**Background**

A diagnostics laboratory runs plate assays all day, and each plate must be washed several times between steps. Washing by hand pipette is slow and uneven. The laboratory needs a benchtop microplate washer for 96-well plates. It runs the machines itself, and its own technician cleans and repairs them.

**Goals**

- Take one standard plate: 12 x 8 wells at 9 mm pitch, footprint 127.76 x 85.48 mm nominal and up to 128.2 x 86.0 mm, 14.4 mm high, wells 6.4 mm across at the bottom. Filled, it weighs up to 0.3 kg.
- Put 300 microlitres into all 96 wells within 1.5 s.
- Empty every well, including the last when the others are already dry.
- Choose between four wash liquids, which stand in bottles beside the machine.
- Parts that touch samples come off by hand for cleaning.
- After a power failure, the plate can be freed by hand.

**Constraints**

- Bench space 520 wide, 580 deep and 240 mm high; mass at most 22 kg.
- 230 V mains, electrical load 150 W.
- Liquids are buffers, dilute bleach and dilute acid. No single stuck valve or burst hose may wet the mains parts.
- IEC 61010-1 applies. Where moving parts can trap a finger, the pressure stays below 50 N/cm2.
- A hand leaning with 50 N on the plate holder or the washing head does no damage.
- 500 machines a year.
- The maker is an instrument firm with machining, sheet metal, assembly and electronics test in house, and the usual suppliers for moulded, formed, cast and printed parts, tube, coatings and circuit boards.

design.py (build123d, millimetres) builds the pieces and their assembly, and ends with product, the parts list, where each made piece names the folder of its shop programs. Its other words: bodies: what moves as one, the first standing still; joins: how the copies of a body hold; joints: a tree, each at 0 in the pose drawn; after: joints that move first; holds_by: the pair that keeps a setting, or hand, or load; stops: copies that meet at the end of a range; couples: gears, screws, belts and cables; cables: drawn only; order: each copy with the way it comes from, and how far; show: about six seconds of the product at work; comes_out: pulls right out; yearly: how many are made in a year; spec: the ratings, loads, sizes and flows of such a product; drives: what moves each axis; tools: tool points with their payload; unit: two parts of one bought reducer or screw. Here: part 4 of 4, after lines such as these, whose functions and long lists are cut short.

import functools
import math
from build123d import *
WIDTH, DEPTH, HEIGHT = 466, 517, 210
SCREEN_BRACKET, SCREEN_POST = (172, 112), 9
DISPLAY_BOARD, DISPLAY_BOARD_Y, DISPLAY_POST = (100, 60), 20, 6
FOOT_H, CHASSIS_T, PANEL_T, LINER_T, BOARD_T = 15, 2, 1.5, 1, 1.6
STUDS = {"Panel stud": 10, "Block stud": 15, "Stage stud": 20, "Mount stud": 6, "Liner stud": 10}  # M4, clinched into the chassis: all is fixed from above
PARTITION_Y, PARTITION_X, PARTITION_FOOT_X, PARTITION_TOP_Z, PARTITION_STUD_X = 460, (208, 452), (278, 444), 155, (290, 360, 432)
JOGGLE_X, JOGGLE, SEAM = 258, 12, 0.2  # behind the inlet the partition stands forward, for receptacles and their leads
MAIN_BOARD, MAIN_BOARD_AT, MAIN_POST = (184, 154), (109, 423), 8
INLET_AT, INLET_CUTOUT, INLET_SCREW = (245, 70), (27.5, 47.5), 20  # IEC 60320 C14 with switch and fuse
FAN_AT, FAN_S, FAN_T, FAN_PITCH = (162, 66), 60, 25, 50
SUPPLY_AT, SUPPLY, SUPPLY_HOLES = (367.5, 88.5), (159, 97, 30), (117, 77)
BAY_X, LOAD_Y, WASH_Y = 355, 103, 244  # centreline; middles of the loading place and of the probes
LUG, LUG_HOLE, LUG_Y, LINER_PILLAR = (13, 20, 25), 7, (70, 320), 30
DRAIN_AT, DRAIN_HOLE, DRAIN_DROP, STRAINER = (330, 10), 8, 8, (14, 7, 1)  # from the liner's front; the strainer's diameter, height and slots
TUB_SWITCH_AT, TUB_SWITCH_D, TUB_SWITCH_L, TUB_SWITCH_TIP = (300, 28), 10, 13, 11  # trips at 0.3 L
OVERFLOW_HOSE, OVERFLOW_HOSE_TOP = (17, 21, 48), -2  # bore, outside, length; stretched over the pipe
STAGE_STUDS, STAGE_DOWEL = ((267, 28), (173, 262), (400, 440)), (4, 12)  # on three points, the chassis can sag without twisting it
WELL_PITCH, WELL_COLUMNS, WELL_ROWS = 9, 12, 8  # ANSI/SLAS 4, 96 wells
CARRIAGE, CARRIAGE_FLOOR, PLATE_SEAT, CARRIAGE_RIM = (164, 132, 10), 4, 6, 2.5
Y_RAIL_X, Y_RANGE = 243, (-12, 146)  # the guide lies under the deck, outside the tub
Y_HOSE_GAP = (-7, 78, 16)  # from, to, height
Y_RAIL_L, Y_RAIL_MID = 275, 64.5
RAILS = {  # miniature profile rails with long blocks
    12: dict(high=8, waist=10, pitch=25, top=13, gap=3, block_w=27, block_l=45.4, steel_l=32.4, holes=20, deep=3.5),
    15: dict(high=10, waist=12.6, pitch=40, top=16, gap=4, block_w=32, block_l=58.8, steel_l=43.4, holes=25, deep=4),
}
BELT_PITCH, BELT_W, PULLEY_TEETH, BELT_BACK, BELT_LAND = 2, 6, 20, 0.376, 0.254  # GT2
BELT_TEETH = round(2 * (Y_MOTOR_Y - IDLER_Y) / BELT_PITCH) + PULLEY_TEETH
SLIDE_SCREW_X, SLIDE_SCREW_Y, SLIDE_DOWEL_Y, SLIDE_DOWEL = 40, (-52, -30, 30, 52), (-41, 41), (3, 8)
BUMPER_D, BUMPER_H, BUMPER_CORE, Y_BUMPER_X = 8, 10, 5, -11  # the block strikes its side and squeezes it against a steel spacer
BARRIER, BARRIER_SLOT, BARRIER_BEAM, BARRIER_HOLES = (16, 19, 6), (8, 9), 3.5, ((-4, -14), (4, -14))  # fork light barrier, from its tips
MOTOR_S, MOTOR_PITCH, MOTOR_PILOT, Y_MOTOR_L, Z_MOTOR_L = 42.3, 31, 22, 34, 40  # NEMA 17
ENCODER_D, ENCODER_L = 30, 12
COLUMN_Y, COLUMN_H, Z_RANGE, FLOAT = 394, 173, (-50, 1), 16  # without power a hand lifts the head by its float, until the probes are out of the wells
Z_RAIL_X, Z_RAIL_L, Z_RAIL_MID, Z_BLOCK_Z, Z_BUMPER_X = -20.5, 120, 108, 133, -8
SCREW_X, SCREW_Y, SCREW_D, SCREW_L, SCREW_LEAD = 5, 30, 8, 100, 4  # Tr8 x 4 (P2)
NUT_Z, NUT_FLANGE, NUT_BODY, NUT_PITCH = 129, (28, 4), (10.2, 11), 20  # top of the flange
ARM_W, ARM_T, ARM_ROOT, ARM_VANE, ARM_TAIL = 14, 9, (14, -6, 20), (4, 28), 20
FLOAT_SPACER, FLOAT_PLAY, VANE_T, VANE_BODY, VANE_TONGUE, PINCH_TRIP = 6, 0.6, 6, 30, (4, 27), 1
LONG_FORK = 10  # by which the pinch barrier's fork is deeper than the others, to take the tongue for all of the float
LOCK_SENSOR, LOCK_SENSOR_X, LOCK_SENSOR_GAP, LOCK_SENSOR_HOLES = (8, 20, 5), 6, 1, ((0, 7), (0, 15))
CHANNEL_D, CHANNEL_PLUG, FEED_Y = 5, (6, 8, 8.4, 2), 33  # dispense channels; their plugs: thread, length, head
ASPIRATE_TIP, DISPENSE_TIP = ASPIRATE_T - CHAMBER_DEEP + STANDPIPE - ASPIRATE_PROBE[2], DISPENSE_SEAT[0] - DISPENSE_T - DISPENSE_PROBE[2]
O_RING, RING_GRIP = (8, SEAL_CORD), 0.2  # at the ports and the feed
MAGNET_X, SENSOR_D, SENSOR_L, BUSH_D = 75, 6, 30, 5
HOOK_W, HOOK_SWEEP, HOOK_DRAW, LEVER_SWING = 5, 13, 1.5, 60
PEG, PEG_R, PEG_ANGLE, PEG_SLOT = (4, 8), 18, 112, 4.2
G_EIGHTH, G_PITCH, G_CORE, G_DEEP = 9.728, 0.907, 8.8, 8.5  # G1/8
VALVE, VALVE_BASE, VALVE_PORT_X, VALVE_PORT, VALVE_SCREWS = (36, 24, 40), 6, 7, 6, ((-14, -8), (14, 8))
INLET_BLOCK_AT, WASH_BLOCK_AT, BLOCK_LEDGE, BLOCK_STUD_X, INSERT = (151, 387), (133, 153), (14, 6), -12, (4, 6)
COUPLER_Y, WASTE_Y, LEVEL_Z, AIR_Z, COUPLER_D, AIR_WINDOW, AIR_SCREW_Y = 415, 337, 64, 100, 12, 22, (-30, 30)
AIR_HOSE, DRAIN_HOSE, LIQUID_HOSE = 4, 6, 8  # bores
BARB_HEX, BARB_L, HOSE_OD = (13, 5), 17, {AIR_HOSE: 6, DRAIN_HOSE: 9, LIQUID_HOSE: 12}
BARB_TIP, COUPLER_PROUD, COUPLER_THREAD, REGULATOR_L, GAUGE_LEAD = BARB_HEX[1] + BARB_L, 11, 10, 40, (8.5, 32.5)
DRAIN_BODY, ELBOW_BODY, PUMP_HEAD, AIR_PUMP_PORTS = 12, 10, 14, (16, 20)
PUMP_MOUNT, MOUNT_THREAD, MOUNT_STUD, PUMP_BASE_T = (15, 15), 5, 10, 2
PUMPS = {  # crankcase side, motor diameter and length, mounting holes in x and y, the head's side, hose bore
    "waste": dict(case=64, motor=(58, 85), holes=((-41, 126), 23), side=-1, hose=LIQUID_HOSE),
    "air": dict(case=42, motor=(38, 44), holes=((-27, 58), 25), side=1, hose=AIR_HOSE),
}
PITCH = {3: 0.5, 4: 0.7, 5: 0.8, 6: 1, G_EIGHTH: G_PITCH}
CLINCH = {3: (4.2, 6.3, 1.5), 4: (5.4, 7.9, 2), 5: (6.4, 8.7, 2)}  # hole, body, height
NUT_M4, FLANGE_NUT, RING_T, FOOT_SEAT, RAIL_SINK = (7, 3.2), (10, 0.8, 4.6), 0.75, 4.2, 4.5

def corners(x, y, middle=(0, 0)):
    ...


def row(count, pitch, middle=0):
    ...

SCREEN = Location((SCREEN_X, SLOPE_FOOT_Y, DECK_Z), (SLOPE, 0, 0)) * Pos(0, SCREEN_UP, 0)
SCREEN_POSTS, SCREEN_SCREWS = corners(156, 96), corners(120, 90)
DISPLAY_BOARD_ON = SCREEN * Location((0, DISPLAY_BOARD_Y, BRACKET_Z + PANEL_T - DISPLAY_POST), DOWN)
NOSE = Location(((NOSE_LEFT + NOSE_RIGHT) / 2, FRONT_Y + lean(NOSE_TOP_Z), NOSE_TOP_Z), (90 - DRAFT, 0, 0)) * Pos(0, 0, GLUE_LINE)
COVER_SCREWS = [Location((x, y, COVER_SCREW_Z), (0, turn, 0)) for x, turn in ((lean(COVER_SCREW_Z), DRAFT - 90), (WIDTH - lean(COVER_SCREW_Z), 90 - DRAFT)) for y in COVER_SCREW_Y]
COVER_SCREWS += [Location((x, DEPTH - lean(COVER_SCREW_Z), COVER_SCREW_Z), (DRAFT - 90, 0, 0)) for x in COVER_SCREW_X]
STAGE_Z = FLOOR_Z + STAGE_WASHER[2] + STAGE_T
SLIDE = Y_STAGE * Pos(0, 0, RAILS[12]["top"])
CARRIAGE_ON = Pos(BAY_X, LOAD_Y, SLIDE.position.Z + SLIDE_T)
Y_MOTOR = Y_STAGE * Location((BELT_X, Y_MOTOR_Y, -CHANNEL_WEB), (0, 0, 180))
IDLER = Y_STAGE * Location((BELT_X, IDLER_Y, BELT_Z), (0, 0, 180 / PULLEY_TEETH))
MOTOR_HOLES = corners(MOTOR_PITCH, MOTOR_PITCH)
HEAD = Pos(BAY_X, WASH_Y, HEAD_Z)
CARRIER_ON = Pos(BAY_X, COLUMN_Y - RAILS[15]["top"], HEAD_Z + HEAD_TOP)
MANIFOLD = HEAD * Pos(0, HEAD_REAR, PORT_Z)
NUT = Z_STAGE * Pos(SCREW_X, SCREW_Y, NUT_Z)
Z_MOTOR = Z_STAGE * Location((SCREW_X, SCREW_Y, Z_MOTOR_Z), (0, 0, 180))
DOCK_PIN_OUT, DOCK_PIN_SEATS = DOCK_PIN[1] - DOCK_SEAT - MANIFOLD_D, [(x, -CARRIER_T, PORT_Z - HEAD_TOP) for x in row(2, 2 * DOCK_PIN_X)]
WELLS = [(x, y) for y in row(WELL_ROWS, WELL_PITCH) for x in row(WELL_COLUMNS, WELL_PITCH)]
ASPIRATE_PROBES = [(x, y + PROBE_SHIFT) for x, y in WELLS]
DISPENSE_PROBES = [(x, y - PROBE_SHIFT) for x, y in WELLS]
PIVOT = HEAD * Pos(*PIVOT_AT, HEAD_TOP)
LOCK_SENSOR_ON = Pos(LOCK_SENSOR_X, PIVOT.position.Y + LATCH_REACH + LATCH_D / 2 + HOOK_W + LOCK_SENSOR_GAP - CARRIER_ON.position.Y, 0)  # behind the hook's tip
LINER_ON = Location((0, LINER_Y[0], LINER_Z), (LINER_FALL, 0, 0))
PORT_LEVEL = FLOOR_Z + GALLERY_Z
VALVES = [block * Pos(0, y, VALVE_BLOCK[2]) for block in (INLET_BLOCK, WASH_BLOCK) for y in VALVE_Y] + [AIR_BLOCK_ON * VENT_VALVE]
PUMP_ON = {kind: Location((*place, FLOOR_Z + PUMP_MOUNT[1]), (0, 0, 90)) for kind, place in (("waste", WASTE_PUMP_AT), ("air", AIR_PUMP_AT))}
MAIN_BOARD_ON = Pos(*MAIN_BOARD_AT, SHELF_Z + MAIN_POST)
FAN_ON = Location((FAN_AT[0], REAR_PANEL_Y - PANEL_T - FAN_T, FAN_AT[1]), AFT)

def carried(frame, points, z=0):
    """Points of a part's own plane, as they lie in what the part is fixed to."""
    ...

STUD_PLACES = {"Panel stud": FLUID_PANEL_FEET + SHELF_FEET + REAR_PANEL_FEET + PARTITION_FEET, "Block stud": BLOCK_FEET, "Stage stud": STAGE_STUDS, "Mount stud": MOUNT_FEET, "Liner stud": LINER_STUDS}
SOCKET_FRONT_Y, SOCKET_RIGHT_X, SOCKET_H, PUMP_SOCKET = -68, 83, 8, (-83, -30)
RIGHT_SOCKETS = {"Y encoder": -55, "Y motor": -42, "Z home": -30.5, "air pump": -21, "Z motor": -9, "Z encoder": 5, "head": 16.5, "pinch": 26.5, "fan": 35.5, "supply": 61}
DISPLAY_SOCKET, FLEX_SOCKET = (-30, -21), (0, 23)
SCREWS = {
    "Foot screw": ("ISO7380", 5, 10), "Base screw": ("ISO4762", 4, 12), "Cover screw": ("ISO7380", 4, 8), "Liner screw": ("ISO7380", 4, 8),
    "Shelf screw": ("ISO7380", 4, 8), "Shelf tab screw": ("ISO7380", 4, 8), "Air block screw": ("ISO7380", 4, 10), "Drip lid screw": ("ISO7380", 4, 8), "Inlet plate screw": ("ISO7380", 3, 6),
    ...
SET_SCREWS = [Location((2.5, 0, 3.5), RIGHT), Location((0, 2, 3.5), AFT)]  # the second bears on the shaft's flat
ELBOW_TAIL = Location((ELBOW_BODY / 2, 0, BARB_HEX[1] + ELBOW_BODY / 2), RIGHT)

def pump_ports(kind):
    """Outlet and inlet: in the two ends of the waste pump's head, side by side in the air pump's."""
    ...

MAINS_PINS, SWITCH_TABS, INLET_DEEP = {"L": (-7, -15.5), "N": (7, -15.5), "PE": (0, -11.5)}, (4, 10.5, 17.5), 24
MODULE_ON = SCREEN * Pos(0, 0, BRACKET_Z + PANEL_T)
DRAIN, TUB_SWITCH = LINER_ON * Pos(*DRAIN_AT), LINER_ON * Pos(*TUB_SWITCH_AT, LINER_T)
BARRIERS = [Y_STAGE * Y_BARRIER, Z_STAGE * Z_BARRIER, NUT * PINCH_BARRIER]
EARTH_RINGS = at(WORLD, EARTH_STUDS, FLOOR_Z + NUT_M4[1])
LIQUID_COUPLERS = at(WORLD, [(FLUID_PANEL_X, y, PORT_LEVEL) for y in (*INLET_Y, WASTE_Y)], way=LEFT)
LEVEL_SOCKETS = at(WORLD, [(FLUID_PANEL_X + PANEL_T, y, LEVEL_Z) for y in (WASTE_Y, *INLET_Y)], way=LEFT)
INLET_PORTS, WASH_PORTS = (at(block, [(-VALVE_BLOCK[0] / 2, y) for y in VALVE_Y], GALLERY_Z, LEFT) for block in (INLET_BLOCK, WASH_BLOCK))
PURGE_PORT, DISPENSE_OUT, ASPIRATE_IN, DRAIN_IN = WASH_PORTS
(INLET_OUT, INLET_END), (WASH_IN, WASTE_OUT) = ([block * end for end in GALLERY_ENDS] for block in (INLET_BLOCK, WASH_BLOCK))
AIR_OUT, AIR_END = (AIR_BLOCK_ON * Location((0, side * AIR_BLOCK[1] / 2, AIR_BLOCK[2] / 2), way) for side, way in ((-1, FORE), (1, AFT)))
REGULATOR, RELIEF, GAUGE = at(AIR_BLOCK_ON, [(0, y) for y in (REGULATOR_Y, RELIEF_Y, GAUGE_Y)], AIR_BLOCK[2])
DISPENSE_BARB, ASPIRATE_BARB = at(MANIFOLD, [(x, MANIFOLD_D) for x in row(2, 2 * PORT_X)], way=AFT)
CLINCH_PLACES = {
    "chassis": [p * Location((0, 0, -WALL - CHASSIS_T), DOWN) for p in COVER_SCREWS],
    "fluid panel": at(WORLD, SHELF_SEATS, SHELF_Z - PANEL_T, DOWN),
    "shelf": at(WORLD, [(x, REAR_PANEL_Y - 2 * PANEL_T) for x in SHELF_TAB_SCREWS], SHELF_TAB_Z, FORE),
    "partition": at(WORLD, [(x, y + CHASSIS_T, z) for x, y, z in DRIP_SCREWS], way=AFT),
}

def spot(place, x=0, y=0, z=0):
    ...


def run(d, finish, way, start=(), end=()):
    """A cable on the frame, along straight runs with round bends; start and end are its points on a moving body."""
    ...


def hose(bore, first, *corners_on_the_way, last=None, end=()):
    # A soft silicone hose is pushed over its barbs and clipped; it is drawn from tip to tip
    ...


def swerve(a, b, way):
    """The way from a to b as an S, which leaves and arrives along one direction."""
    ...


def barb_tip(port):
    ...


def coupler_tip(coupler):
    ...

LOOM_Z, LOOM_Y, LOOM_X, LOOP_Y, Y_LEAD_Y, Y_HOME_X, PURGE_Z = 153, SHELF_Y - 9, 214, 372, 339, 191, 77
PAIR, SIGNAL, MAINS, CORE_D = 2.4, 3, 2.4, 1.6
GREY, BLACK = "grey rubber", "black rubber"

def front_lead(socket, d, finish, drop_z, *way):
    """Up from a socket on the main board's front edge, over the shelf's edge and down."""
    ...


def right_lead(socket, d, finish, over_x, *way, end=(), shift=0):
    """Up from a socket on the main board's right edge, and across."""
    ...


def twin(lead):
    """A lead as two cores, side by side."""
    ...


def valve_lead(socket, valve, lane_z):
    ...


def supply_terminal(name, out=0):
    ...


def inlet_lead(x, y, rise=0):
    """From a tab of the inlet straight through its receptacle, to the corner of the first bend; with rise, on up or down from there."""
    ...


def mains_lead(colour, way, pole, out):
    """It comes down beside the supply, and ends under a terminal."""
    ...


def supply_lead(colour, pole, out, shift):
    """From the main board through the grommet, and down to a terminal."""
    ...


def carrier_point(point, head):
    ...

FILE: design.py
def make_hoses():
    """No two barbs face each other in line: each hose has room to be bent aside, and the pump's are long and slack."""
    low, along_x, along_y = PORT_LEVEL, (1, 0, 0), (0, 1, 0)
    (waste_out, waste_in), (air_out, _) = ([spot(PUMP_ON[kind] * port, z=BARB_L) for port in pump_ports(kind)] for kind in PUMPS)
    dispense, aspirate, purge, air, regulator = barb_tip(DISPENSE_BARB), barb_tip(ASPIRATE_BARB), spot(PURGE_PORT * ELBOW_TAIL, z=BARB_L), barb_tip(AIR_OUT), spot(REGULATOR, z=REGULATOR_L + BARB_L)
    drain, suction = spot(DRAIN, 0, DRAIN_BODY / 2 + BARB_L, -DRAIN_DROP), barb_tip(WASTE_OUT)
    return [
        *[hose(LIQUID_HOSE, *swerve(coupler_tip(coupler), barb_tip(port), along_x)) for coupler, port in zip(LIQUID_COUPLERS, INLET_PORTS)],
        hose(LIQUID_HOSE, *swerve(barb_tip(INLET_OUT), barb_tip(WASH_IN), along_y)),
        hose(DRAIN_HOSE, drain, (drain[0], drain[1] + 4, drain[2]), (drain[0], DRAIN_IN.position.Y, low), last=barb_tip(DRAIN_IN)),
        hose(LIQUID_HOSE, barb_tip(DISPENSE_OUT), (dispense[0], DISPENSE_OUT.position.Y, low), (dispense[0], LOOP_Y, low), end=carrier_point(dispense, [0, -1, 0])),
        hose(LIQUID_HOSE, barb_tip(ASPIRATE_IN), (aspirate[0], ASPIRATE_IN.position.Y, low), (aspirate[0], LOOP_Y, low), end=carrier_point(aspirate, [0, -1, 0])),
        hose(LIQUID_HOSE, suction, (suction[0], 26, low), (64, 26, 81), *swerve((64, 64, 81), waste_in, along_y)[1:]),
        hose(LIQUID_HOSE, *swerve(waste_out, (waste_out[0], WASTE_Y - 40, low), along_y)[:3], (waste_out[0], WASTE_Y, low), last=coupler_tip(LIQUID_COUPLERS[-1])),
        hose(AIR_HOSE, purge, (*purge[:2], PURGE_Z), (purge[0], 305, PURGE_Z), (70, 305, PURGE_Z), (air[0], 300, AIR_Z), last=air),
        hose(AIR_HOSE, air_out, (179, air_out[1], air_out[2]), (179, regulator[1], AIR_Z), last=regulator),
    ]


def make_looms():
    y_motor, y_encoder, z_motor, z_encoder = (spot(motor, 0, -r, -length + dz) for motor, length in ((Y_MOTOR, Y_MOTOR_L), (Z_MOTOR, Z_MOTOR_L)) for r, dz in ((MOTOR_S / 2, 4.5), (ENCODER_D / 2, -ENCODER_L / 2)))
    y_home, z_home, pinch = spot(BARRIERS[0], -BARRIER[0] / 2, -16, 3), spot(BARRIERS[1], 0, -BARRIER[1], 3), spot(BARRIERS[2], 0, -BARRIER[1], 3)
    head, gauge, vent, fan = spot(MANIFOLD, MAGNET_X, SENSOR_L + 0.5), spot(GAUGE, GAUGE_LEAD[0], 0, GAUGE_LEAD[1]), spot(VALVES[-1], z=VALVE[2]), spot(FAN_ON, 0, -FAN_S / 2, 2)
    waste_pump, air_pump = spot(PUMP_ON["waste"], PUMPS["waste"]["case"] / 2 + PUMPS["waste"]["motor"][1], 0, 18), spot(PUMP_ON["air"], 59, 0, 42)
    lock, carrier_y = spot(CARRIER_ON * LOCK_SENSOR_ON, 0, LOCK_SENSOR[1], LOCK_SENSOR[2] / 2), CARRIER_ON.position.Y
    display, flex = (spot(DISPLAY_BOARD_ON, *socket, BOARD_T + z) for socket, z in ((DISPLAY_SOCKET, SOCKET_H), (FLEX_SOCKET, 1.2)))
    lane_y, fan_x, tab_x, tab_low, tab_high = PARTITION_Y - 4.5, PARTITION_X[0] - 5.5, *SWITCH_TABS
    earth_in, earth_out = (spot(ring, 17, 0, 1.65) for ring in EARTH_RINGS)
    earth, inlet_earth = supply_terminal("PE", 9), inlet_lead(*MAINS_PINS["PE"], -21)
    tub, (pump_socket, pinch_socket) = spot(TUB_SWITCH, z=-TUB_SWITCH_L), carried(MAIN_BOARD_ON, [PUMP_SOCKET, (SOCKET_RIGHT_X, RIGHT_SOCKETS["pinch"])], BOARD_T + SOCKET_H)
    gap_y, gap_z, round_joggle = LOAD_Y + Y_HOSE_GAP[0] + 3.5, STAGE_Z + 2.5, (JOGGLE_X + 4, PARTITION_Y - JOGGLE - 4)
    return [
        *[front_lead(f"level {k + 1}", PAIR, GREY, LEVEL_Z, *([(None, s.position.Y, LEVEL_Z)] if k else []), spot(s, z=-10)) for k, s in enumerate(LEVEL_SOCKETS)],
        front_lead("pressure", PAIR, GREY, 76, (gauge[0], gauge[1], 76), gauge),
        *twin(front_lead("vent valve", PAIR, BLACK, 114, (97, 440, 114), (97, vent[1], vent[2]), vent)),
        *twin(front_lead("display", SIGNAL, GREY, 55, (102, 300, 55), (102, 150, 55), (102, 150, 92), (102, 280, 92), spot(DISPLAY_BOARD_ON, *DISPLAY_SOCKET, 36), display)),  # slack, to lift the cover off
        *[core for k, valve in enumerate(VALVES[:8]) for core in twin(valve_lead(f"valve {k + 1}", valve, 113 if k < 4 else 97))],
        front_lead("Y home", PAIR, GREY, 106, (Y_HOME_X, 320, y_home[2]), (Y_HOME_X, y_home[1], y_home[2]), y_home),
        front_lead("tub level", PAIR, GREY, 98, (None, gap_y, 98), (None, gap_y, gap_z), (tub[0], gap_y, gap_z), (*tub[:2], gap_z), tub),
        *twin(run(SIGNAL, BLACK, [pump_socket, (*pump_socket[:2], LOOM_Z), (70.5, LOOM_Y, LOOM_Z), (70.5, LOOM_Y, 90), (waste_pump[0], 314, 72), (waste_pump[0], 314, waste_pump[2]), waste_pump])),
        right_lead("Y motor", SIGNAL, BLACK, LOOM_X, (LOOM_X, None, 110), (y_motor[0], Y_LEAD_Y, 70), (y_motor[0], Y_LEAD_Y, y_motor[2]), y_motor),
        right_lead("Y encoder", SIGNAL, GREY, LOOM_X - 2, (LOOM_X - 2, None, 110), (y_encoder[0] - 8, Y_LEAD_Y, 70), (y_encoder[0] - 8, Y_LEAD_Y, y_encoder[2]), y_encoder),
        right_lead("Z home", PAIR, GREY, 262, (290, z_home[1], 199), (z_home[0], z_home[1], 199), z_home),
        *twin(right_lead("air pump", PAIR, BLACK, LOOM_X, (LOOM_X, None, 125), (air_pump[0], air_pump[1], 96), air_pump)),
        right_lead("Z motor", SIGNAL, BLACK, LOOM_X + 8, (LOOM_X + 8, None, 132), (290, lane_y, 104), (290, lane_y, z_motor[2]), (z_motor[0], lane_y, z_motor[2]), z_motor),
        right_lead("Z encoder", SIGNAL, GREY, LOOM_X + 8, (LOOM_X + 8, None, 128), (286, lane_y - 3.5, 98), (286, lane_y - 3.5, z_encoder[2]), (z_encoder[0], lane_y - 3.5, z_encoder[2]), z_encoder),
        right_lead("head", PAIR, GREY, LOOM_X + 8, (LOOM_X + 8, None, 124), (*round_joggle, 103), (286, lane_y + 2, 90), (286, lane_y + 2, 21), (head[0], lane_y, 21), (head[0], lane_y, 90),
                   end=carrier_point((head[0], carrier_y + 5, head[2]), [0, -1, 0]) + carrier_point(head, [0, -1, 0]), shift=1.5),
        right_lead("head", PAIR, GREY, LOOM_X + 5, (LOOM_X + 5, None, 121), (*round_joggle, 99), (283, lane_y + 2, 87), (283, lane_y + 2, 18.4), (head[0] + 4, lane_y, 18.4), (head[0] + 4, lane_y, 100),
                   end=carrier_point((head[0] + 4, lock[1] + 16, lock[2]), [0, -1, 0]) + carrier_point((head[0] - 4, lock[1] + 8, lock[2]), [-1, 0, 0])
                   + carrier_point((lock[0] + 8, lock[1] + 8, lock[2]), [-1, 0, 0]) + carrier_point(lock, [0, -1, 0]), shift=-1.5),
        run(2, GREY, [pinch_socket, (*pinch_socket[:2], LOOM_Z), (LOOM_X - 8, round_joggle[1] - 2, LOOM_Z), (250, round_joggle[1] - 2, 140), (*round_joggle, 138)],
            end=carrier_point((pinch[0] - 7, pinch[1] + 3, pinch[2] - 7), [1, 0, 0]) + carrier_point(pinch, [0, 0, 1])),
        *twin(right_lead("fan", CORE_D, BLACK, fan_x, (fan_x, fan[1], LOOM_Z), (fan_x, fan[1], 106), (fan[0], fan[1], 106), fan)),
        supply_lead("red rubber", "+", 10, -2), supply_lead(BLACK, "-", 15, 2),
        run(0.5, "#c8862c plastic", [spot(MODULE_ON, 0, -24), spot(DISPLAY_BOARD_ON, 0, DISPLAY_BOARD_Y + 24, BOARD_T + 1.2), flex]),
        *[run(MAINS, colour, inlet_lead(*MAINS_PINS[pole]) + inlet_lead(side * tab_x, tab_low)[::-1]) for pole, side, colour in (("L", -1, "brown rubber"), ("N", 1, "blue rubber"))],
        # These three are long enough for the inlet plate to be held outside its window.
        mains_lead("brown rubber", inlet_lead(-tab_x, tab_high, 17), "L", 28), mains_lead("blue rubber", inlet_lead(tab_x, tab_high, 23), "N", 23),
        run(MAINS, "#9ab81e rubber", [*inlet_earth, (INLET_AT[0], 496, inlet_earth[-1][2]), (263, 496, 33), (263, *earth_in[1:]), earth_in]),
        run(MAINS, "#9ab81e rubber", [earth_out, (274, *earth_out[1:]), (274, earth_out[1], earth[2]), earth, supply_terminal("PE")]),
    ]


# ================================================================ product
def made(material, finish, folder=None, **more):
    return {"folder": folder, "material": material, "finish": finish, **more}


def unit(name, material, finish, grams, *threads, **more):
    return {"bought": name, "material": material, "finish": finish, "grams": grams, **({"threads": list(threads)} if threads else {}), **more}


def standard_part(size):
    """Screws, nuts, washers and pins are A2, since all is wiped and splashed."""
    return {"bought": size, **({} if size.startswith(("CLINCH", "STANDOFF", "INSERT", "MAGNET")) else {"material": "stainless steel 304", "finish": "stainless steel"})}


def thread(male, d, start, end, xy=(0, 0), pitch=None):
    return {"male": male, "d": d, "pitch": pitch or PITCH[d], "from": [*xy, start], "to": [*xy, end]}


def each(name, last, first=1):
    return [f"{name}-{k}" for k in range(first, last + 1)]


def put(*names, way=(0, 0, 1), travel=40):
    listed = [n for name in names for n in ([name] if isinstance(name, str) else name)]
    return {"put": listed, "from": [round(v, 4) for v in way], "travel": travel}


def group(name, *steps):
    return {"group": name, "steps": list(steps)}


def joined(kind, names, *others):
    return [[name, other, kind] for name in ([names] if isinstance(names, str) else names) for other in others]


def xyz(place, **shift):
    return [round(v, 3) for v in spot(place, **shift)]


BELOW, FROM_LEFT, FROM_RIGHT, FRONT, REAR = (0, 0, -1), (-1, 0, 0), (1, 0, 0), (0, -1, 0), (0, 1, 0)
OFF_SCREEN, UNDER_SCREEN, INTO_TUB = Plane(SCREEN).z_dir, -Plane(SCREEN).z_dir, Plane(LINER_ON).z_dir
G_STUD, MOTOR_THREADS = thread(True, G_EIGHTH, 0, -7), [thread(False, 3, 0, -4.5, xy) for xy in MOTOR_HOLES]
SHEET, ALLOY, ACETAL, BEIGE = "galvanised steel DX51D", "aluminium 6061-T6", "acetal (POM)", "#c9c6b0 plastic"
Y_RAIL, Z_RAIL_NAME = (f"profile rail and carriage miniature {size}, long, {length} long, {load} kN" for size, length, load in ((12, Y_RAIL_L, 3.72), (15, Z_RAIL_L, 6.37)))
Y_STEPPER = "NEMA stepper motor 17, 42 x 34, D shaft 5, 0.26 N m, 24 V 1.3 A, with 1000-line encoder"
Z_STEPPER = "lead screw stepper motor 17 x 40, Tr8 x 4, 100 long, 0.42 N m, 24 V 1.7 A, with 1000-line encoder"
IDLER_NAME, FAN_NAME = "toothed idler pulley GT2, 20 teeth, bore 5, on two ball bearings", "axial fan 60 x 60 x 25, 24 V 2 W, 38 m3/h"
SCREEN_NAME, SUPPLY_NAME = "colour touchscreen module 5.7 inch, 640 x 480, 5 V 2 W", "enclosed power supply 24 V 150 W, 6.5 A, 159 x 97 x 30, with terminal cover"
SOCKET_NAME = "GX aviation connector, 12 mm panel socket, 2 pins, 125 V, 5 A"

MADE = {
    "Cover": made("ABS V0", BEIGE), "Hood lip": made("ABS V0", BEIGE), "Nose": made("ABS", "#16356f plastic"),
    "Screen surround": made("PC", "#0a3a82 plastic"), "Screen gasket": made("foam", "black foam"), "Screen bracket": made(SHEET, "zinc steel"),
    "Display board": made("FR4", "green plastic"), "Main board": made("FR4", "green plastic"),
    **{name: made(SHEET, "zinc steel") for name in ("Chassis", "Fluid panel", "Rear panel", "Inlet plate", "Partition", "Shelf")},
    **{name: made("stainless steel 304", "stainless steel") for name in ("Bay liner", "Liner lug", "Overflow pipe", "Drip lid")}, "Trough": made("PP", "#e4e2d8 plastic"),
    **{name: made(ALLOY, "aluminium") for name in ("Stage plate", "Y beam", "Carriage", "Z column", "Motor shelf", "Z carrier", "Lift arm")},
    **{name: made(ALLOY, "black anodised aluminium") for name in ("Y slide", "Belt clamp", "Pinch vane")},
    "Inlet block": made("PP", "white plastic"), "Wash block": made("PP", "white plastic"), "Air block": made(ACETAL, "white plastic"),  # PP bears bleach and acid
    **{name: made("PET", "#efefec plastic") for name in ("Docking manifold", "Head lid", "Aspirate plate", "Dispense plate")},
    "Aspirate probe": made("stainless steel 304", "stainless steel"), "Dispense probe": made("stainless steel 304", "stainless steel"),
    "Probe guard": made("PC", "clear"), "Head label": made("PC", "#222f55 plastic"),
    "Lock lever": made("stainless steel 303", "polished stainless steel"), "Latch pin": made("phosphor bronze", "bronze"), "Docking pin": made("stainless steel 303", "ground steel"),
}

STANDARD = {
    **{name: f"{standard} M{d}x{length}" for name, (standard, d, length) in SCREWS.items()},
    **{f"Clinch nut M{d}": f"CLINCH M{d}" for d in CLINCH},
    "Board standoff": f"STANDOFF M3x{MAIN_POST}", "Display standoff": f"STANDOFF M3x{DISPLAY_POST}",
    "Earth stud": "STUD M4x15", "Earth nut": "ISO4032 M4", "Earth lock nut": "ISO10511 M4", "Mount nut": "ISO10511 M4", "Fan screw": "TAPPING 4.8x9.5", "Set screw": "ISO4026 M3x5",
    "Slide dowel": f"ISO2338 {SLIDE_DOWEL[0]}x{SLIDE_DOWEL[1]}", "Stack dowel": "ISO2338 3x10", "Stage dowel": f"ISO2338 {STAGE_DOWEL[0]}x{STAGE_DOWEL[1]}", "Lever peg": f"ISO2338 {PEG[0]}x{PEG[1]}",
    **{name: f"STUD M4x{length}" for name, length in STUDS.items()}, "Valve insert": f"INSERT M3x{INSERT[1]}", "Head magnet": "MAGNET 6x3",
}
UNITS = {
    "Foot": unit("rubber foot 30 x 15, screw hole M5, 21 kg", "rubber", "black rubber", 10.7),
    "Earth washer": unit("spring lock washer M4, DIN 127 B, 4.1 x 7.6 x 0.9", "zinc steel", "zinc steel", 0.186),
    "Grommet": unit("rubber grommet for a 12 mm hole, 12 x 8, 2 mm panel", "rubber", "black rubber", 0.95, flexible=True),
    "Earth terminal": unit("insulated ring terminal for M4, 1.5 mm2", "copper, tinned", "tin", 0.64),
    "Pump mount": unit("rubber vibration mount 15 x 15, M4 hole 5 deep below, M4 stud 10 above, 100 N", "rubber on zinc steel", "black rubber", 7.6, thread(False, 4, 0, MOUNT_THREAD), thread(True, 4, PUMP_MOUNT[1], PUMP_MOUNT[1] + MOUNT_STUD)),
    # With all 96 probes drawing air, 32 L/min hold 2.1 kPa in the chamber; lifting water up a probe and breaking its meniscus takes 1.0 kPa.
    "Waste pump": unit("diaphragm pump for liquid and air, 24 V 60 W, 32 L/min, PTFE diaphragm", "aluminium and PP", "dark grey paint", 2000),
    "Air pump": unit("diaphragm air pump 24 V 12 W, 8 L/min, 1 bar", "aluminium and PPS", "dark grey paint", 600),
    **{name: unit(f"media-isolated solenoid valve 2/2, {state} at rest, bore 6, to 0.8 bar, 24 V 4 W, with FKM face seals", "PPS and steel", "black plastic", 100) for name, state in (("Valve", "closed"), ("Vent valve", "open"))},
    **{name: unit("flange nut M4, smooth, class 8, zinc plated", "steel", "zinc steel", 1.46, thread(False, 4, 0, FLANGE_NUT[2])) for name in ("Panel nut", "Block nut", "Stage nut")},
    "Stage washer": unit("thick washer 4.3 x 12 x 1.6, DIN 7349, stainless", "stainless steel 304", "stainless steel", 1.2),
    **{name: unit(f"hose barb fitting G1/8, hose {bore} mm, straight, PP, with seal", "PP", "white plastic", 1.2, G_STUD) for name, bore in (("Air barb", AIR_HOSE), ("Drain barb", DRAIN_HOSE), ("Liquid barb", LIQUID_HOSE))},
    "Air elbow": unit(f"swivel elbow G1/8 with hose barb {AIR_HOSE} mm, PP, with seal", "PP", "white plastic", 2, G_STUD),
    "Port plug": unit("screw plug G1/8, PP, with seal", "PP", "white plastic", 0.8, G_STUD),
    "Channel plug": unit("screw plug M6, PP, with seal", "PP", "white plastic", 0.3, thread(True, CHANNEL_PLUG[0], 0, -CHANNEL_PLUG[1])),
    "Regulator": unit("preset pressure regulator 30 kPa, G1/8, hose 4 mm", "aluminium", "aluminium", 45, G_STUD),
    "Relief valve": unit("relief valve 45 kPa, G1/8", "brass", "brass", 20, G_STUD),
    "Pressure sensor": unit("pressure sensor 0 to 100 kPa, G1/8, 5 V", "stainless steel 304", "stainless steel", 35, G_STUD),
    **{name: unit(f"panel quick coupler, {kind}, hose {LIQUID_HOSE} mm, PP", "PP", "white plastic", 6, thread(True, COUPLER_D, 0, -COUPLER_THREAD, pitch=1)) for name, kind in (("Liquid coupler", "self-closing"), ("Waste coupler", "open"))},
    "Coupler nut": unit("panel nut M12x1, 15 across flats", "brass", "nickel", 2, thread(False, COUPLER_D, 0, 3, pitch=1)),
    "Air coupler": unit("quick coupler, self-closing, G1/8, acetal, with seal", "acetal", "white plastic", 5, G_STUD),
    "Level socket": unit(SOCKET_NAME, "zinc alloy, nickel plated", "nickel", 6, thread(True, COUPLER_D, 0, 9.5, pitch=1)),
    "Socket nut": unit("panel nut M12x1, 14 across flats", "brass", "nickel", 1, thread(False, COUPLER_D, 0, 2, pitch=1)),
    "Power supply": unit(SUPPLY_NAME, "aluminium", "aluminium", 482, *[thread(False, 3, 0, 3, xy) for xy in corners(*SUPPLY_HOLES)]), "Terminal cover": unit(SUPPLY_NAME, "PC", "clear", 1.6),
    "Mains inlet": unit("IEC appliance inlet with switch and fuse, C14, 10 A, screwed", "pa6", "black plastic", 29.5),
    "Fan frame": unit(FAN_NAME, "pbt, glass-filled", "black plastic", 37.7), "Fan rotor": unit(FAN_NAME, "pbt, glass-filled", "dark grey plastic", 26),
    "Liner pillar": unit(f"hexagonal brass pillar, {LINER_PILLAR} long, M4 in both ends", "brass", "brass", 9.1, thread(False, 4, 0, 10), thread(False, 4, LINER_PILLAR, LINER_PILLAR - 10)),
    "Weld pin": unit("weld pin 4 x 10, ISO 13918 UT, stainless", "stainless steel 304", "stainless steel", 1.1),
    "Drain elbow": unit("weld-on elbow with hose tail 6 mm, stainless", "stainless steel 304", "stainless steel", 12),
    "Drain strainer": unit("push-in strainer for a 6 mm bore, slots 1 mm, PP", "PP", "white plastic", 0.6),
    "Tub switch": unit("optical liquid level switch M10x1, 5 V, conducts when dry, polysulfone, with FKM seal", "PPSU", "clear", 4, thread(True, TUB_SWITCH_D, 0, -TUB_SWITCH_L, pitch=1)),
    "Tub switch nut": unit("panel nut M10x1, 14 across flats", "pa6", "black plastic", 0.4, thread(False, TUB_SWITCH_D, 0, 4, pitch=1)),
    "Overflow hose": unit(f"silicone hose, bore {OVERFLOW_HOSE[0]}, outside {OVERFLOW_HOSE[1]}, cut to {OVERFLOW_HOSE[2]}", "silicone", "#e9e6dc rubber", 6),
    "Y rail": unit(Y_RAIL, "stainless bearing steel", "ground steel", 179), "Z rail": unit(Z_RAIL_NAME, "stainless bearing steel", "ground steel", 127),
    **{name: unit(rail, "stainless bearing steel", "ground steel", grams, *[thread(False, 3, RAILS[size]["top"], RAILS[size]["top"] - RAILS[size]["deep"], xy) for xy in corners(RAILS[size]["holes"], RAILS[size]["holes"])])
       for name, rail, size, grams in (("Y block", Y_RAIL, 12, 54), ("Z block", Z_RAIL_NAME, 15, 92))},
    "Y motor": unit(Y_STEPPER, "laminated steel and aluminium", "black paint", 231, *MOTOR_THREADS), "Y motor shaft": unit(Y_STEPPER, "stainless steel 303", "ground steel", 9),
    "Z motor": unit(Z_STEPPER, "laminated steel and aluminium", "black paint", 289, *MOTOR_THREADS),
    "Lead screw": unit(Z_STEPPER, "stainless steel 304", "steel", 45, thread(True, SCREW_D, 3, SCREW_L, pitch=2)),
    "Lead nut": unit(Z_STEPPER, "brass", "brass", 21, thread(False, SCREW_D, -NUT_FLANGE[1], NUT_BODY[1], pitch=2), *[thread(False, 3, 0, -NUT_FLANGE[1], (0, y)) for y in row(2, NUT_PITCH)]),
    "Float spacer": unit(f"aluminium round spacer M3 x {ARM_T + FLOAT}, plain, outside {FLOAT_SPACER}", "aluminium 6061", "aluminium", 1.37),
    "Pulley": unit("timing pulley GT2, 20 teeth, 6 mm belt, bore 5", "aluminium 6061", "aluminium", 6, *[{"male": False, "d": 3, "pitch": 0.5, "from": xyz(p), "to": xyz(p, z=5.5)} for p in SET_SCREWS]),
    "Idler core": unit(IDLER_NAME, "stainless bearing steel", "steel", 2.3), "Idler wheel": unit(IDLER_NAME, "aluminium 6061", "aluminium", 3),
    "Idler spacer": unit("aluminium round spacer M5 x 8, plain, outside 8", "aluminium 6061", "aluminium", 0.6),
    "Belt": unit(f"timing belt round-tooth 2 mm, 6 wide, endless, {BELT_TEETH * BELT_PITCH} long, {BELT_TEETH} teeth", "rubber", "black rubber", 4.1, flexible=True),
    "Bumper": unit(f"polyurethane sleeve, 90 Shore A, bore {BUMPER_CORE}, outside {BUMPER_D}, {BUMPER_H} long", "polyurethane rubber", "black rubber", 0.37),
    "Bumper spacer": unit(f"stainless round spacer M3 x {BUMPER_H}, plain, outside {BUMPER_CORE}", "stainless steel 304", "stainless steel", 0.92),
    "Light barrier": unit("fork light barrier, gap 8 mm, 5 V", "PC", "black plastic", 3),
    "Pinch barrier": unit(f"fork light barrier, gap 8 mm, {BARRIER_SLOT[1] + LONG_FORK} deep, 5 V", "PC", "black plastic", 4),
    "Lock sensor": unit("inductive proximity switch 8 x 20 x 5, range 2.5 mm, 5 V, sealed", "PBT", "black plastic", 2),  # sees the hook only when the lever is shut
    "Head sensor": unit("Hall switch 6 x 30, 5 V", "brass", "nickel", 4),  # tells that a head is docked
    "Cable bush": unit("rubber cable bush for hole 5 in a wall of 7, bore 2.8", "rubber", "black rubber", 0.2),
    **{name: {"bought": f"ORING {O_RING[0]}x{O_RING[1]}", "material": "silicone", "finish": "red rubber"} for name in ("Port ring", "Feed ring")},  # 50 Shore A: about 20 N each at 20% squeeze
    "Chamber seal": unit("O-ring 128 x 2, silicone, 50 Shore A", "silicone", "red rubber", 1.5),
    "Thrust washer": unit("thrust washer 8 x 14 x 1, acetal", "acetal", "white plastic", 0.15),
    "Wave washer": unit("wave spring washer 8 x 14 x 0.15, for 8 mm shaft, 25 N, stainless", "stainless spring steel 301", "stainless steel", 0.119, flexible=True),
    "Lever shim": unit("shim ring 8 x 14 x 1, stainless, DIN 988", "stainless steel 304", "stainless steel", 0.8),
    "Lever pivot": unit("shoulder screw 8 x 12, M6, ISO 7379, stainless, with locking patch", "stainless steel 304", "stainless steel", 12.5, thread(True, 6, 0, -11)),
    "Screen pillar": unit(f"hexagonal brass pillar, {SCREEN_POST} long, tapped M3 right through", "brass", "brass", 1.6, thread(False, 3, 0, SCREEN_POST)),
    "Screen frame": unit(SCREEN_NAME, "steel", "zinc steel", 150, *[thread(False, 3, 0, 5.5, xy) for xy in SCREEN_SCREWS]), "Screen glass": unit(SCREEN_NAME, "glass", "#0848ee plastic", 25),
}

CLINCH_NAMES = {}
for sheet, places in CLINCH_PLACES.items():
    done = sum(map(len, CLINCH_NAMES.values()))
    CLINCH_NAMES[sheet] = each("Clinch nut M4", done + len(places), done + 1)
CHASSIS_STUDS, HEAD_TRAVEL = [copy for name, places in STUD_PLACES.items() for copy in each(name, len(places))], DOCK_PIN_OUT + 7
ASPIRATE_TUBES, DISPENSE_TUBES = each("Aspirate probe", len(WELLS)), each("Dispense probe", len(WELLS))
CARRIAGE_BODY = ["Y block-1", "Y slide-1", "Belt clamp-1", "Carriage-1", *each("Slide screw", 4), *each("Clamp screw", 2), *each("Slide dowel", 2), *each("Carriage screw", 4)]
CARRIER_BODY = ["Z block-1", "Z carrier-1", "Lift arm-1", "Latch pin-1", "Docking manifold-1", "Head sensor-1", "Cable bush-1", *each("Liquid barb", 11, 10), "Pinch barrier-1", *each("Barrier screw", 6, 5),
                "Lock sensor-1", *each("Sensor screw", 2), *each("Carrier screw", 4), *each("Arm screw", 2), *each("Manifold screw", 4), *each("Docking pin", 2), *each("Pin screw", 2), *each("Port ring", 2)]
HEAD_BODY = ["Aspirate plate-1", "Dispense plate-1", "Head lid-1", "Head magnet-1", "Head label-1", "Probe guard-1", "Thrust washer-1", "Lever shim-1", "Wave washer-1", "Lever pivot-1", "Chamber seal-1", "Feed ring-1", *each("Port plug", 4, 3),
             *ASPIRATE_TUBES, *DISPENSE_TUBES, *each("Channel plug", 2 * WELL_ROWS), *each("Stack dowel", 2), *each("Stack screw", 10), *each("Dispense screw", 4), *each("Lid screw", 2), *each("Lid button screw", 2), *each("Guard screw", 4)]

ORDER = [  # screws in metal on the two stages go in with threadlocker
    put("Chassis-1"),
    put(each("Clinch nut M5", 4)),
    *[put(CLINCH_NAMES["chassis"][k:k + 3], way=-Plane(COVER_SCREWS[k]).z_dir, travel=10) for k in (0, 3, 6)],
    put(each("Earth stud", 2), *CHASSIS_STUDS, each("Foot", 4), way=BELOW), put(each("Foot screw", 4), way=BELOW),  # from here on the chassis stands on its feet
    *[put(each(name, 2)) for name in ("Earth nut", "Earth terminal", "Earth washer", "Earth lock nut")],
    put(each("Pump mount", 8), each("Liner pillar", 2), each("Stage washer", 3)), put("Waste pump-1", "Air pump-1"), put(each("Mount nut", 8), travel=80),
    group("inlet valves", put("Inlet block-1"), put(each("Valve insert", 8)), put(each("Valve", 4)), put(each("Valve screw", 8), travel=60),
          put(each("Liquid barb", 4), way=FROM_LEFT), put("Liquid barb-5", way=FRONT), put("Port plug-1", way=REAR)),
    put("@inlet valves"),
    group("wash valves", put("Wash block-1"), put(each("Valve insert", 16, 9)), put(each("Valve", 8, 5)), put(each("Valve screw", 16, 9), travel=60),
          put("Air elbow-1", "Liquid barb-7", "Liquid barb-8", "Drain barb-1", way=FROM_RIGHT), put("Liquid barb-6", way=REAR), put("Liquid barb-9", way=FRONT)),
    put("@wash valves"), put(each("Block nut", 4), travel=80),
    group("rear panel", put("Rear panel-1"), put(each("Clinch nut M3", 6, 3), way=FRONT), put("Fan frame-1", "Fan rotor-1", way=FRONT), put(each("Fan screw", 4), way=REAR)),
    put("@rear panel"), put(each("Panel nut", 8, 5), travel=150),
    group("partition", put("Partition-1"), put(CLINCH_NAMES["partition"], way=REAR, travel=10), put("Grommet-1", way=FROM_LEFT, travel=10)),
    put("@partition", travel=150), put(each("Panel nut", 11, 9), travel=150),
    {"put": ["Power supply-1", "Terminal cover-1"], "path": [[0, 4, 0], [0, 0, 150]]}, put(each("Supply screw", 4), way=FRONT), put("Drip lid-1"), put(each("Drip lid screw", 2), way=FRONT),
    group("stage", put("Stage plate-1"), put(each("Stage dowel", 4)),
          group("Y stage", put("Y beam-1"), put("Y rail-1", "Y block-1"), {**put(each("Y rail screw", 5)), "aside": {"Y block-1": [0, 100, 0]}}, put(each("Y rail screw", 11, 6)),
                put("Y motor-1", "Y motor shaft-1", way=BELOW, travel=80), put(each("Y motor screw", 4)),
                put(each("Bumper spacer", 2), "Light barrier-1", "Idler spacer-1", "Pulley-1"), put(each("Bumper", 2)), put(each("Barrier screw", 2), each("Bumper screw", 2)),
                put("Set screw-1", way=FROM_LEFT), put("Set screw-2", way=FRONT, travel=10),
                put("Idler core-1", "Idler wheel-1"), put("Idler screw-1"),
                {"put": ["Belt-1"], "in_place": "wound"},  # laid over both pulleys with the motor slid forward, then tensioned
                put("Y slide-1"), put(each("Slide screw", 4), each("Slide dowel", 2)),
                {"put": ["Belt clamp-1"], "path": [[-1.5, 0, 0], [0, 0, 40]]}, put(each("Clamp screw", 2), way=FROM_LEFT),
                put("Carriage-1"), put(each("Carriage screw", 4), way=BELOW, travel=80)),
          put("@Y stage"),
          group("Z stage", put("Z column-1"), put("Z rail-1", "Z block-1", way=FRONT), put("Z rail screw-1", way=FRONT),
                {**put(each("Z rail screw", 3, 2), way=FRONT), "aside": {"Z block-1": [0, 0, -59]}},
                put(each("Bumper spacer", 4, 3), "Light barrier-2", way=FRONT), put(each("Bumper", 4, 3), way=FRONT), put(each("Barrier screw", 4, 3), each("Bumper screw", 4, 3), way=FRONT),
                group("carrier", put("Z carrier-1"), put("Latch pin-1", "Lock sensor-1"), put(each("Sensor screw", 2)), put("Lift arm-1", "Cable bush-1", way=REAR), put(each("Arm screw", 2), way=FRONT, travel=60),
                      put(each("Docking pin", 2), way=FRONT), put(each("Pin screw", 2), way=REAR)),
                put("@carrier", way=FRONT, travel=90), put(each("Carrier screw", 4), way=FRONT, travel=100),
                group("Z drive", put("Motor shelf-1"), put("Z motor-1", "Lead screw-1", way=BELOW, travel=130), put(each("Z motor screw", 4), travel=30), put("Lead nut-1")),
                put("@Z drive", way=BELOW, travel=170), put(each("Motor shelf screw", 2), way=FROM_LEFT), put(each("Motor shelf screw", 4, 3), way=FROM_RIGHT),
                put(each("Float spacer", 2), travel=60), put("Pinch vane-1"), put(each("Float screw", 2), travel=60), put("Pinch barrier-1", way=REAR), put(each("Barrier screw", 6, 5), way=REAR),
                group("dock", put("Docking manifold-1"), put(each("Liquid barb", 11, 10), way=REAR), put(each("Port ring", 2), "Head sensor-1", way=FRONT)),
                put("@dock", way=FRONT, travel=120), put(each("Manifold screw", 4))),
          put("@Z stage"), put(each("Base screw", 10), way=BELOW)),
    put("@stage", travel=150), put(each("Stage nut", 3), travel=180),
    group("bay", put("Bay liner-1"), put(each("Liner lug", 2), way=FROM_RIGHT), put(each("Weld pin", 2), way=FROM_LEFT), put(each("Weld pin", 4, 3), travel=60), put("Drain elbow-1", "Overflow pipe-1", way=-INTO_TUB),
          put("Tub switch-1", "Drain strainer-1", way=INTO_TUB, travel=70), put("Tub switch nut-1", way=-INTO_TUB)),
    {"put": ["@bay"], "path": [[36, 0, 0], [0, 0, 8], [200, 0, 0]]}, put(each("Liner screw", 2), travel=80), put("Overflow hose-1", way=-INTO_TUB, travel=60),
    group("fluid panel", put("Fluid panel-1"), put(CLINCH_NAMES["fluid panel"], way=BELOW, travel=10),
          put(each("Liquid coupler", 4), "Waste coupler-1", way=FROM_LEFT), put(each("Coupler nut", 5), each("Level socket", 5), way=FROM_RIGHT), put(each("Socket nut", 5), way=FROM_LEFT),
          group("air valves", put("Air block-1"), put(each("Valve insert", 18, 17), way=FROM_RIGHT), put("Vent valve-1", "Regulator-1", "Relief valve-1", "Pressure sensor-1", way=FROM_RIGHT),
                put(each("Valve screw", 18, 17), way=FROM_RIGHT, travel=60), put("Air barb-1", way=FRONT), put("Port plug-2", way=REAR), put(each("Air coupler", 4), way=FROM_LEFT)),
          put("@air valves", way=FROM_RIGHT), put(each("Air block screw", 2), way=FROM_LEFT)),
    put("@fluid panel", travel=150), put(each("Panel nut", 2), travel=120),
    group("shelf", put("Shelf-1"), put(CLINCH_NAMES["shelf"], way=FRONT, travel=10), put(each("Board standoff", 6), way=BELOW, travel=12)),
    put("@shelf", travel=150), put(each("Panel nut", 4, 3), travel=120), put(each("Shelf screw", 2)), put(each("Shelf tab screw", 2), way=REAR),
    {"put": ["Main board-1"], "path": [[0, -9, 0], [0, 0, 40]]}, put(each("Board screw", 6)),
    group("inlet", put("Inlet plate-1"), put(each("Clinch nut M3", 2), way=FRONT), put("Mains inlet-1", way=REAR), put(each("Inlet screw", 2), way=REAR)),
    {"put": ["@inlet"], "path": [[0, 3, 0], [0, 0, 8], [0, 50, 0]]}, put(each("Inlet plate screw", 4), way=REAR),  # once the supply's terminals are wired through the window
    group("cover", put("Cover-1"), {"put": ["Hood lip-1"], "path": [[0, 5, 0], [0, 0, -200]]}, put("Nose-1", way=Plane(NOSE).z_dir), put("Screen gasket-1", each("Screen pillar", 4), way=UNDER_SCREEN),
          put(each("Pillar screw", 4), way=OFF_SCREEN), put("Screen surround-1", way=OFF_SCREEN),
          group("screen", put("Screen bracket-1"), put(each("Display standoff", 4), way=OFF_SCREEN), put("Screen frame-1", "Screen glass-1", way=OFF_SCREEN),
                put(each("Screen screw", 4), way=UNDER_SCREEN), put("Display board-1", way=UNDER_SCREEN), put(each("Display board screw", 4), way=UNDER_SCREEN)),
          put("@screen", way=UNDER_SCREEN, travel=200), put(each("Bracket screw", 4), way=UNDER_SCREEN)),
    put("@cover", travel=220),
    *[put(each("Cover screw", k + 3, k + 1), way=Plane(COVER_SCREWS[k]).z_dir) for k in (0, 3, 6)],
    {"put": ["Trough-1"], "path": [[0, 0, 50], [0, -40, 0], [0, 0, 120]]},
    group("head", put("Aspirate plate-1"), put(ASPIRATE_TUBES, way=BELOW, travel=60), put("Head magnet-1", way=REAR), put("Chamber seal-1"), put("Head lid-1"),
          put(each("Stack screw", 10), way=BELOW, travel=60), put(each("Lid screw", 2), each("Lid button screw", 2)), put("Head label-1"),
          group("dispenser", put("Dispense plate-1"), put(DISPENSE_TUBES, way=BELOW), put(each("Channel plug", WELL_ROWS), way=FROM_LEFT), put(each("Channel plug", 2 * WELL_ROWS, WELL_ROWS + 1), way=FROM_RIGHT),
                put("Port plug-3", way=FRONT), put("Port plug-4", way=REAR), put("Feed ring-1", each("Stack dowel", 2))),
          put("@dispenser", way=BELOW, travel=60), put(each("Dispense screw", 4), way=BELOW, travel=60),
          put("Probe guard-1", way=FRONT, travel=80), put(each("Guard screw", 4), way=FRONT)),
    {"put": ["@head"], "path": [[0, -HEAD_TRAVEL, 0], [0, 0, 100]]},
    put("Thrust washer-1"),
    group("lever", put("Lock lever-1"), put("Lever peg-1", way=BELOW)),
    {"put": ["@lever"], "turn": {"at": xyz(PIVOT), "axis": [0, 0, 1], "angle": LEVER_SWING}, "from": [0, 0, 1], "travel": 40},
    put("Wave washer-1"), put("Lever shim-1"), put("Lever pivot-1"),
]

product = {
    "name": "Microplate washer",
    "yearly": 500,
    "pieces": {**{name: {**piece, "folder": name.lower().replace(" ", "_")} for name, piece in MADE.items()}, **{name: standard_part(size) for name, size in STANDARD.items()}, **UNITS},
    "bodies": {
        "frame": [], "carriage": CARRIAGE_BODY, "Y rotor": ["Y motor shaft-1", "Pulley-1", *each("Set screw", 2)], "idler": ["Idler wheel-1"],
        "carrier": CARRIER_BODY, "nut": ["Lead nut-1", "Pinch vane-1", *each("Float spacer", 2), *each("Float screw", 2)], "Z rotor": ["Lead screw-1"], "head": HEAD_BODY, "lever": ["Lock lever-1", "Lever peg-1"],
    },
    "joins": [
        *[join for sheet, names in CLINCH_NAMES.items() for join in joined("press", names, f"{sheet.capitalize()}-1")],
        *joined("press", [*each("Clinch nut M5", 4), *each("Earth stud", 2), *CHASSIS_STUDS], "Chassis-1"),
        *joined("press", each("Clinch nut M3", 2), "Inlet plate-1"), *joined("press", each("Clinch nut M3", 6, 3), "Rear panel-1"), *joined("snap", "Grommet-1", "Partition-1"),
        *joined("press", each("Board standoff", 6), "Shelf-1"), *joined("press", each("Display standoff", 4), "Screen bracket-1"),
        *joined("press", each("Valve insert", 8), "Inlet block-1"), *joined("press", each("Valve insert", 16, 9), "Wash block-1"), *joined("press", each("Valve insert", 18, 17), "Air block-1"),
        *joined("weld", [*each("Liner lug", 2), *each("Weld pin", 4), "Drain elbow-1", "Overflow pipe-1"], "Bay liner-1"), *joined("rests", "Trough-1", "Bay liner-1"),
        *joined("press", "Drain strainer-1", "Drain elbow-1"), *joined("press", "Overflow hose-1", "Overflow pipe-1"),
        *joined("press", each("Stage dowel", 4), "Stage plate-1"), *joined("press", each("Slide dowel", 2), "Y slide-1"),
        *joined("press", ["Latch pin-1", "Cable bush-1"], "Z carrier-1"),
        *joined("glue", "Head sensor-1", "Docking manifold-1"), *joined("glue", "Head magnet-1", "Aspirate plate-1"),
        *joined("press", each("Stack dowel", 2), "Dispense plate-1"), *joined("glue", DISPENSE_TUBES, "Dispense plate-1"), *joined("glue", ASPIRATE_TUBES, "Aspirate plate-1"),
        *joined("press", "Lever peg-1", "Lock lever-1"), *joined("glue", ["Hood lip-1", "Nose-1", "Screen surround-1", "Screen gasket-1"], "Cover-1"), *joined("glue", "Head label-1", "Head lid-1"),
    ],
    "joints": [
        {"name": "Y", "type": "slide", "on": "frame", "moves": "carriage", "at": xyz(SLIDE), "axis": [0, 1, 0], "range": list(Y_RANGE)},
        {"name": "Y rotor", "type": "hinge", "on": "frame", "moves": "Y rotor", "at": xyz(Y_MOTOR), "axis": [0, 0, 1]},
        {"name": "idler", "type": "hinge", "on": "frame", "moves": "idler", "at": xyz(IDLER), "axis": [0, 0, 1]},
        {"name": "Z", "type": "slide", "on": "frame", "moves": "nut", "at": xyz(NUT), "axis": [0, 0, 1], "range": list(Z_RANGE), "after": {"Y": Y_RANGE[0]}},
        {"name": "Z rotor", "type": "hinge", "on": "frame", "moves": "Z rotor", "at": xyz(Z_MOTOR), "axis": [0, 0, 1]},
        {"name": "float", "type": "slide", "on": "nut", "moves": "carrier", "at": xyz(NUT), "axis": [0, 0, 1], "range": [0, FLOAT], "after": {"Z": -FLOAT}, "holds_by": "load"},
        {"name": "head change", "type": "slide", "on": "carrier", "moves": "head", "at": xyz(MANIFOLD), "axis": [0, -1, 0], "range": [0, HEAD_TRAVEL], "comes_out": True, "after": {"lock": LEVER_SWING}},
        {"name": "lock", "type": "hinge", "on": "head", "moves": "lever", "at": xyz(PIVOT), "axis": [0, 0, 1], "range": [0, LEVER_SWING], "holds_by": ["Wave washer-1", "Lock lever-1"]},
    ],
    "stops": [
        *[{"joint": "Y", "at": end, "between": ["Y block-1", f"Bumper-{k}"]} for k, end in enumerate(Y_RANGE, 1)],
        *[{"joint": "Z", "at": end, "between": ["Z block-1", f"Bumper-{k}"]} for k, end in enumerate(Z_RANGE, 3)],
        {"joint": "float", "at": 0, "between": ["Lead nut-1", "Lift arm-1"]}, {"joint": "float", "at": FLOAT, "between": ["Pinch vane-1", "Lift arm-1"]},
        {"joint": "head change", "at": 0, "between": ["Aspirate plate-1", "Docking manifold-1"]},
        {"joint": "lock", "at": 0, "between": ["Lock lever-1", "Latch pin-1"]}, {"joint": "lock", "at": LEVER_SWING, "between": ["Lever peg-1", "Head lid-1"]},
    ],
    "couples": [
        {"follows": "Y rotor", "drive": "Y", "ratio": 360 / (PULLEY_TEETH * BELT_PITCH), "between": ["Pulley-1", "Belt clamp-1"], "belt": "Belt-1"},
        {"follows": "idler", "drive": "Y rotor", "ratio": 1, "between": ["Idler wheel-1", "Pulley-1"], "belt": "Belt-1"},
        {"follows": "Z rotor", "drive": "Z", "ratio": -360 / SCREW_LEAD, "between": ["Lead screw-1", "Lead nut-1"], "unit": True},
    ],
    "drives": [
        {"joint": "Y", "by": ["Y motor-1", "Y motor shaft-1"], "rated": 20, "peak": 26, "speed": 300, "brake": False},
        # A fixed resistor holds the Z driver to 0.5 A. The motor then stalls at 62 N (86 N freshly greased), of which head and carrier take 17 N; the encoder sees it lag, and the head backs down.
        # A finger between the carrier's flat top and the hood's lip bears 69 N at most on 12 x 17: 34 N/cm2, where IEC 61010-1 allows 50.
        {"joint": "Z", "by": ["Z motor-1", "Lead screw-1"], "rated": 50, "peak": 60, "speed": 40, "brake": False},
    ],
    "tools": [{"on": "Carriage-1", "at": xyz(CARRIAGE_ON, z=PLATE_SEAT), "payload_kg": 0.3}, {"on": "Dispense plate-1", "at": xyz(HEAD, z=ASPIRATE_TIP), "payload_kg": 0.1}],
    # Mains 100 to 240 V, 1.75 A: inlet, fuse T 3.15 A, two-pole switch, supply, all by insulated receptacles. Earth: the inlet's lead alone on one chassis stud, the supply's on another.
    # 24 V, 6.5 A from the supply, fused on the main board: Y motor (1.3 A a phase) and Z motor (0.5 A) on two chopper drivers, by their motor leads;
    #   waste pump (2.5 A) on a bridge driver that chops a start or stall at 3.6 A and reports the current, behind a T 4 A fuse in a holder, by a 10 A plug;
    #   air pump (0.5 A), nine valves (0.17 A each) and fan (0.08 A), each on its own fuse, low-side switch and pair.
    # 5 V, 2 A from the main board's step-down converter: display board and screen, both encoders, the Y home, Z home and pinch barriers,
    #   the head's Hall switch, the lock sensor, the tub's level switch and the pressure sensor, each by its own lead to an input. Five level sockets go to inputs with pull-ups.
    #   A dark, dead or unplugged pinch barrier shorts the Z driver's downward steps, whatever the controller does. No liquid runs unless the lock is seen shut.
    #   A wet, dead or unplugged tub switch holds the dispense valve shut in the same way.
    # 3.3 V from 5 V: the two controllers. There are no brakes and no stop button; the mains switch cuts all drives, the liquid valves close and the vent valve lets the bottles' air off.
    # Liquid: bottle at 30 kPa, coupler, inlet valve, dispense valve, dock, header, probes, 1.6 L/min in all. Waste: probes, chamber, dock, aspirate valve, pump, coupler.
    "cables": make_hoses() + make_looms(),
    "order": ORDER,
    "show": [
        {"move": {"Y": WASH_Y - LOAD_Y}, "seconds": 1.1}, {"move": {"Z": -22}, "seconds": 0.7}, {"move": {"Z": -10}, "seconds": 0.4},
        {"move": {"Y": WASH_Y - LOAD_Y + 2}, "seconds": 0.15}, {"move": {"Y": WASH_Y - LOAD_Y}, "seconds": 0.15}, {"move": {"Z": -22}, "seconds": 0.4}, {"move": {"Z": 0}, "seconds": 0.6},
        {"move": {"Y": Y_RANGE[0]}, "seconds": 1.1}, {"move": {"Z": Z_RANGE[0]}, "seconds": 1.3}, {"move": {"Z": 0}, "seconds": 1.3}, {"move": {"Y": 0}, "seconds": 0.3},
    ],
    "spec": {"size": [WIDTH, DEPTH, HEIGHT], "grams": 20000, "volts": 230, "watts": 150,
             "flows": [{"of": "water", "bar": 0.3, "in": xyz(DISPENSE_BARB, z=BARB_TIP - 1), "out": xyz(HEAD * Pos(*DISPENSE_PROBES[-1]), z=DISPENSE_TIP + 1), "bore": 0.45},
                       {"of": "water", "bar": 0.3, "in": xyz(HEAD * Pos(*ASPIRATE_PROBES[0]), z=ASPIRATE_TIP + 1), "out": xyz(ASPIRATE_BARB, z=BARB_TIP - 1), "bore": 0.55}]},
}
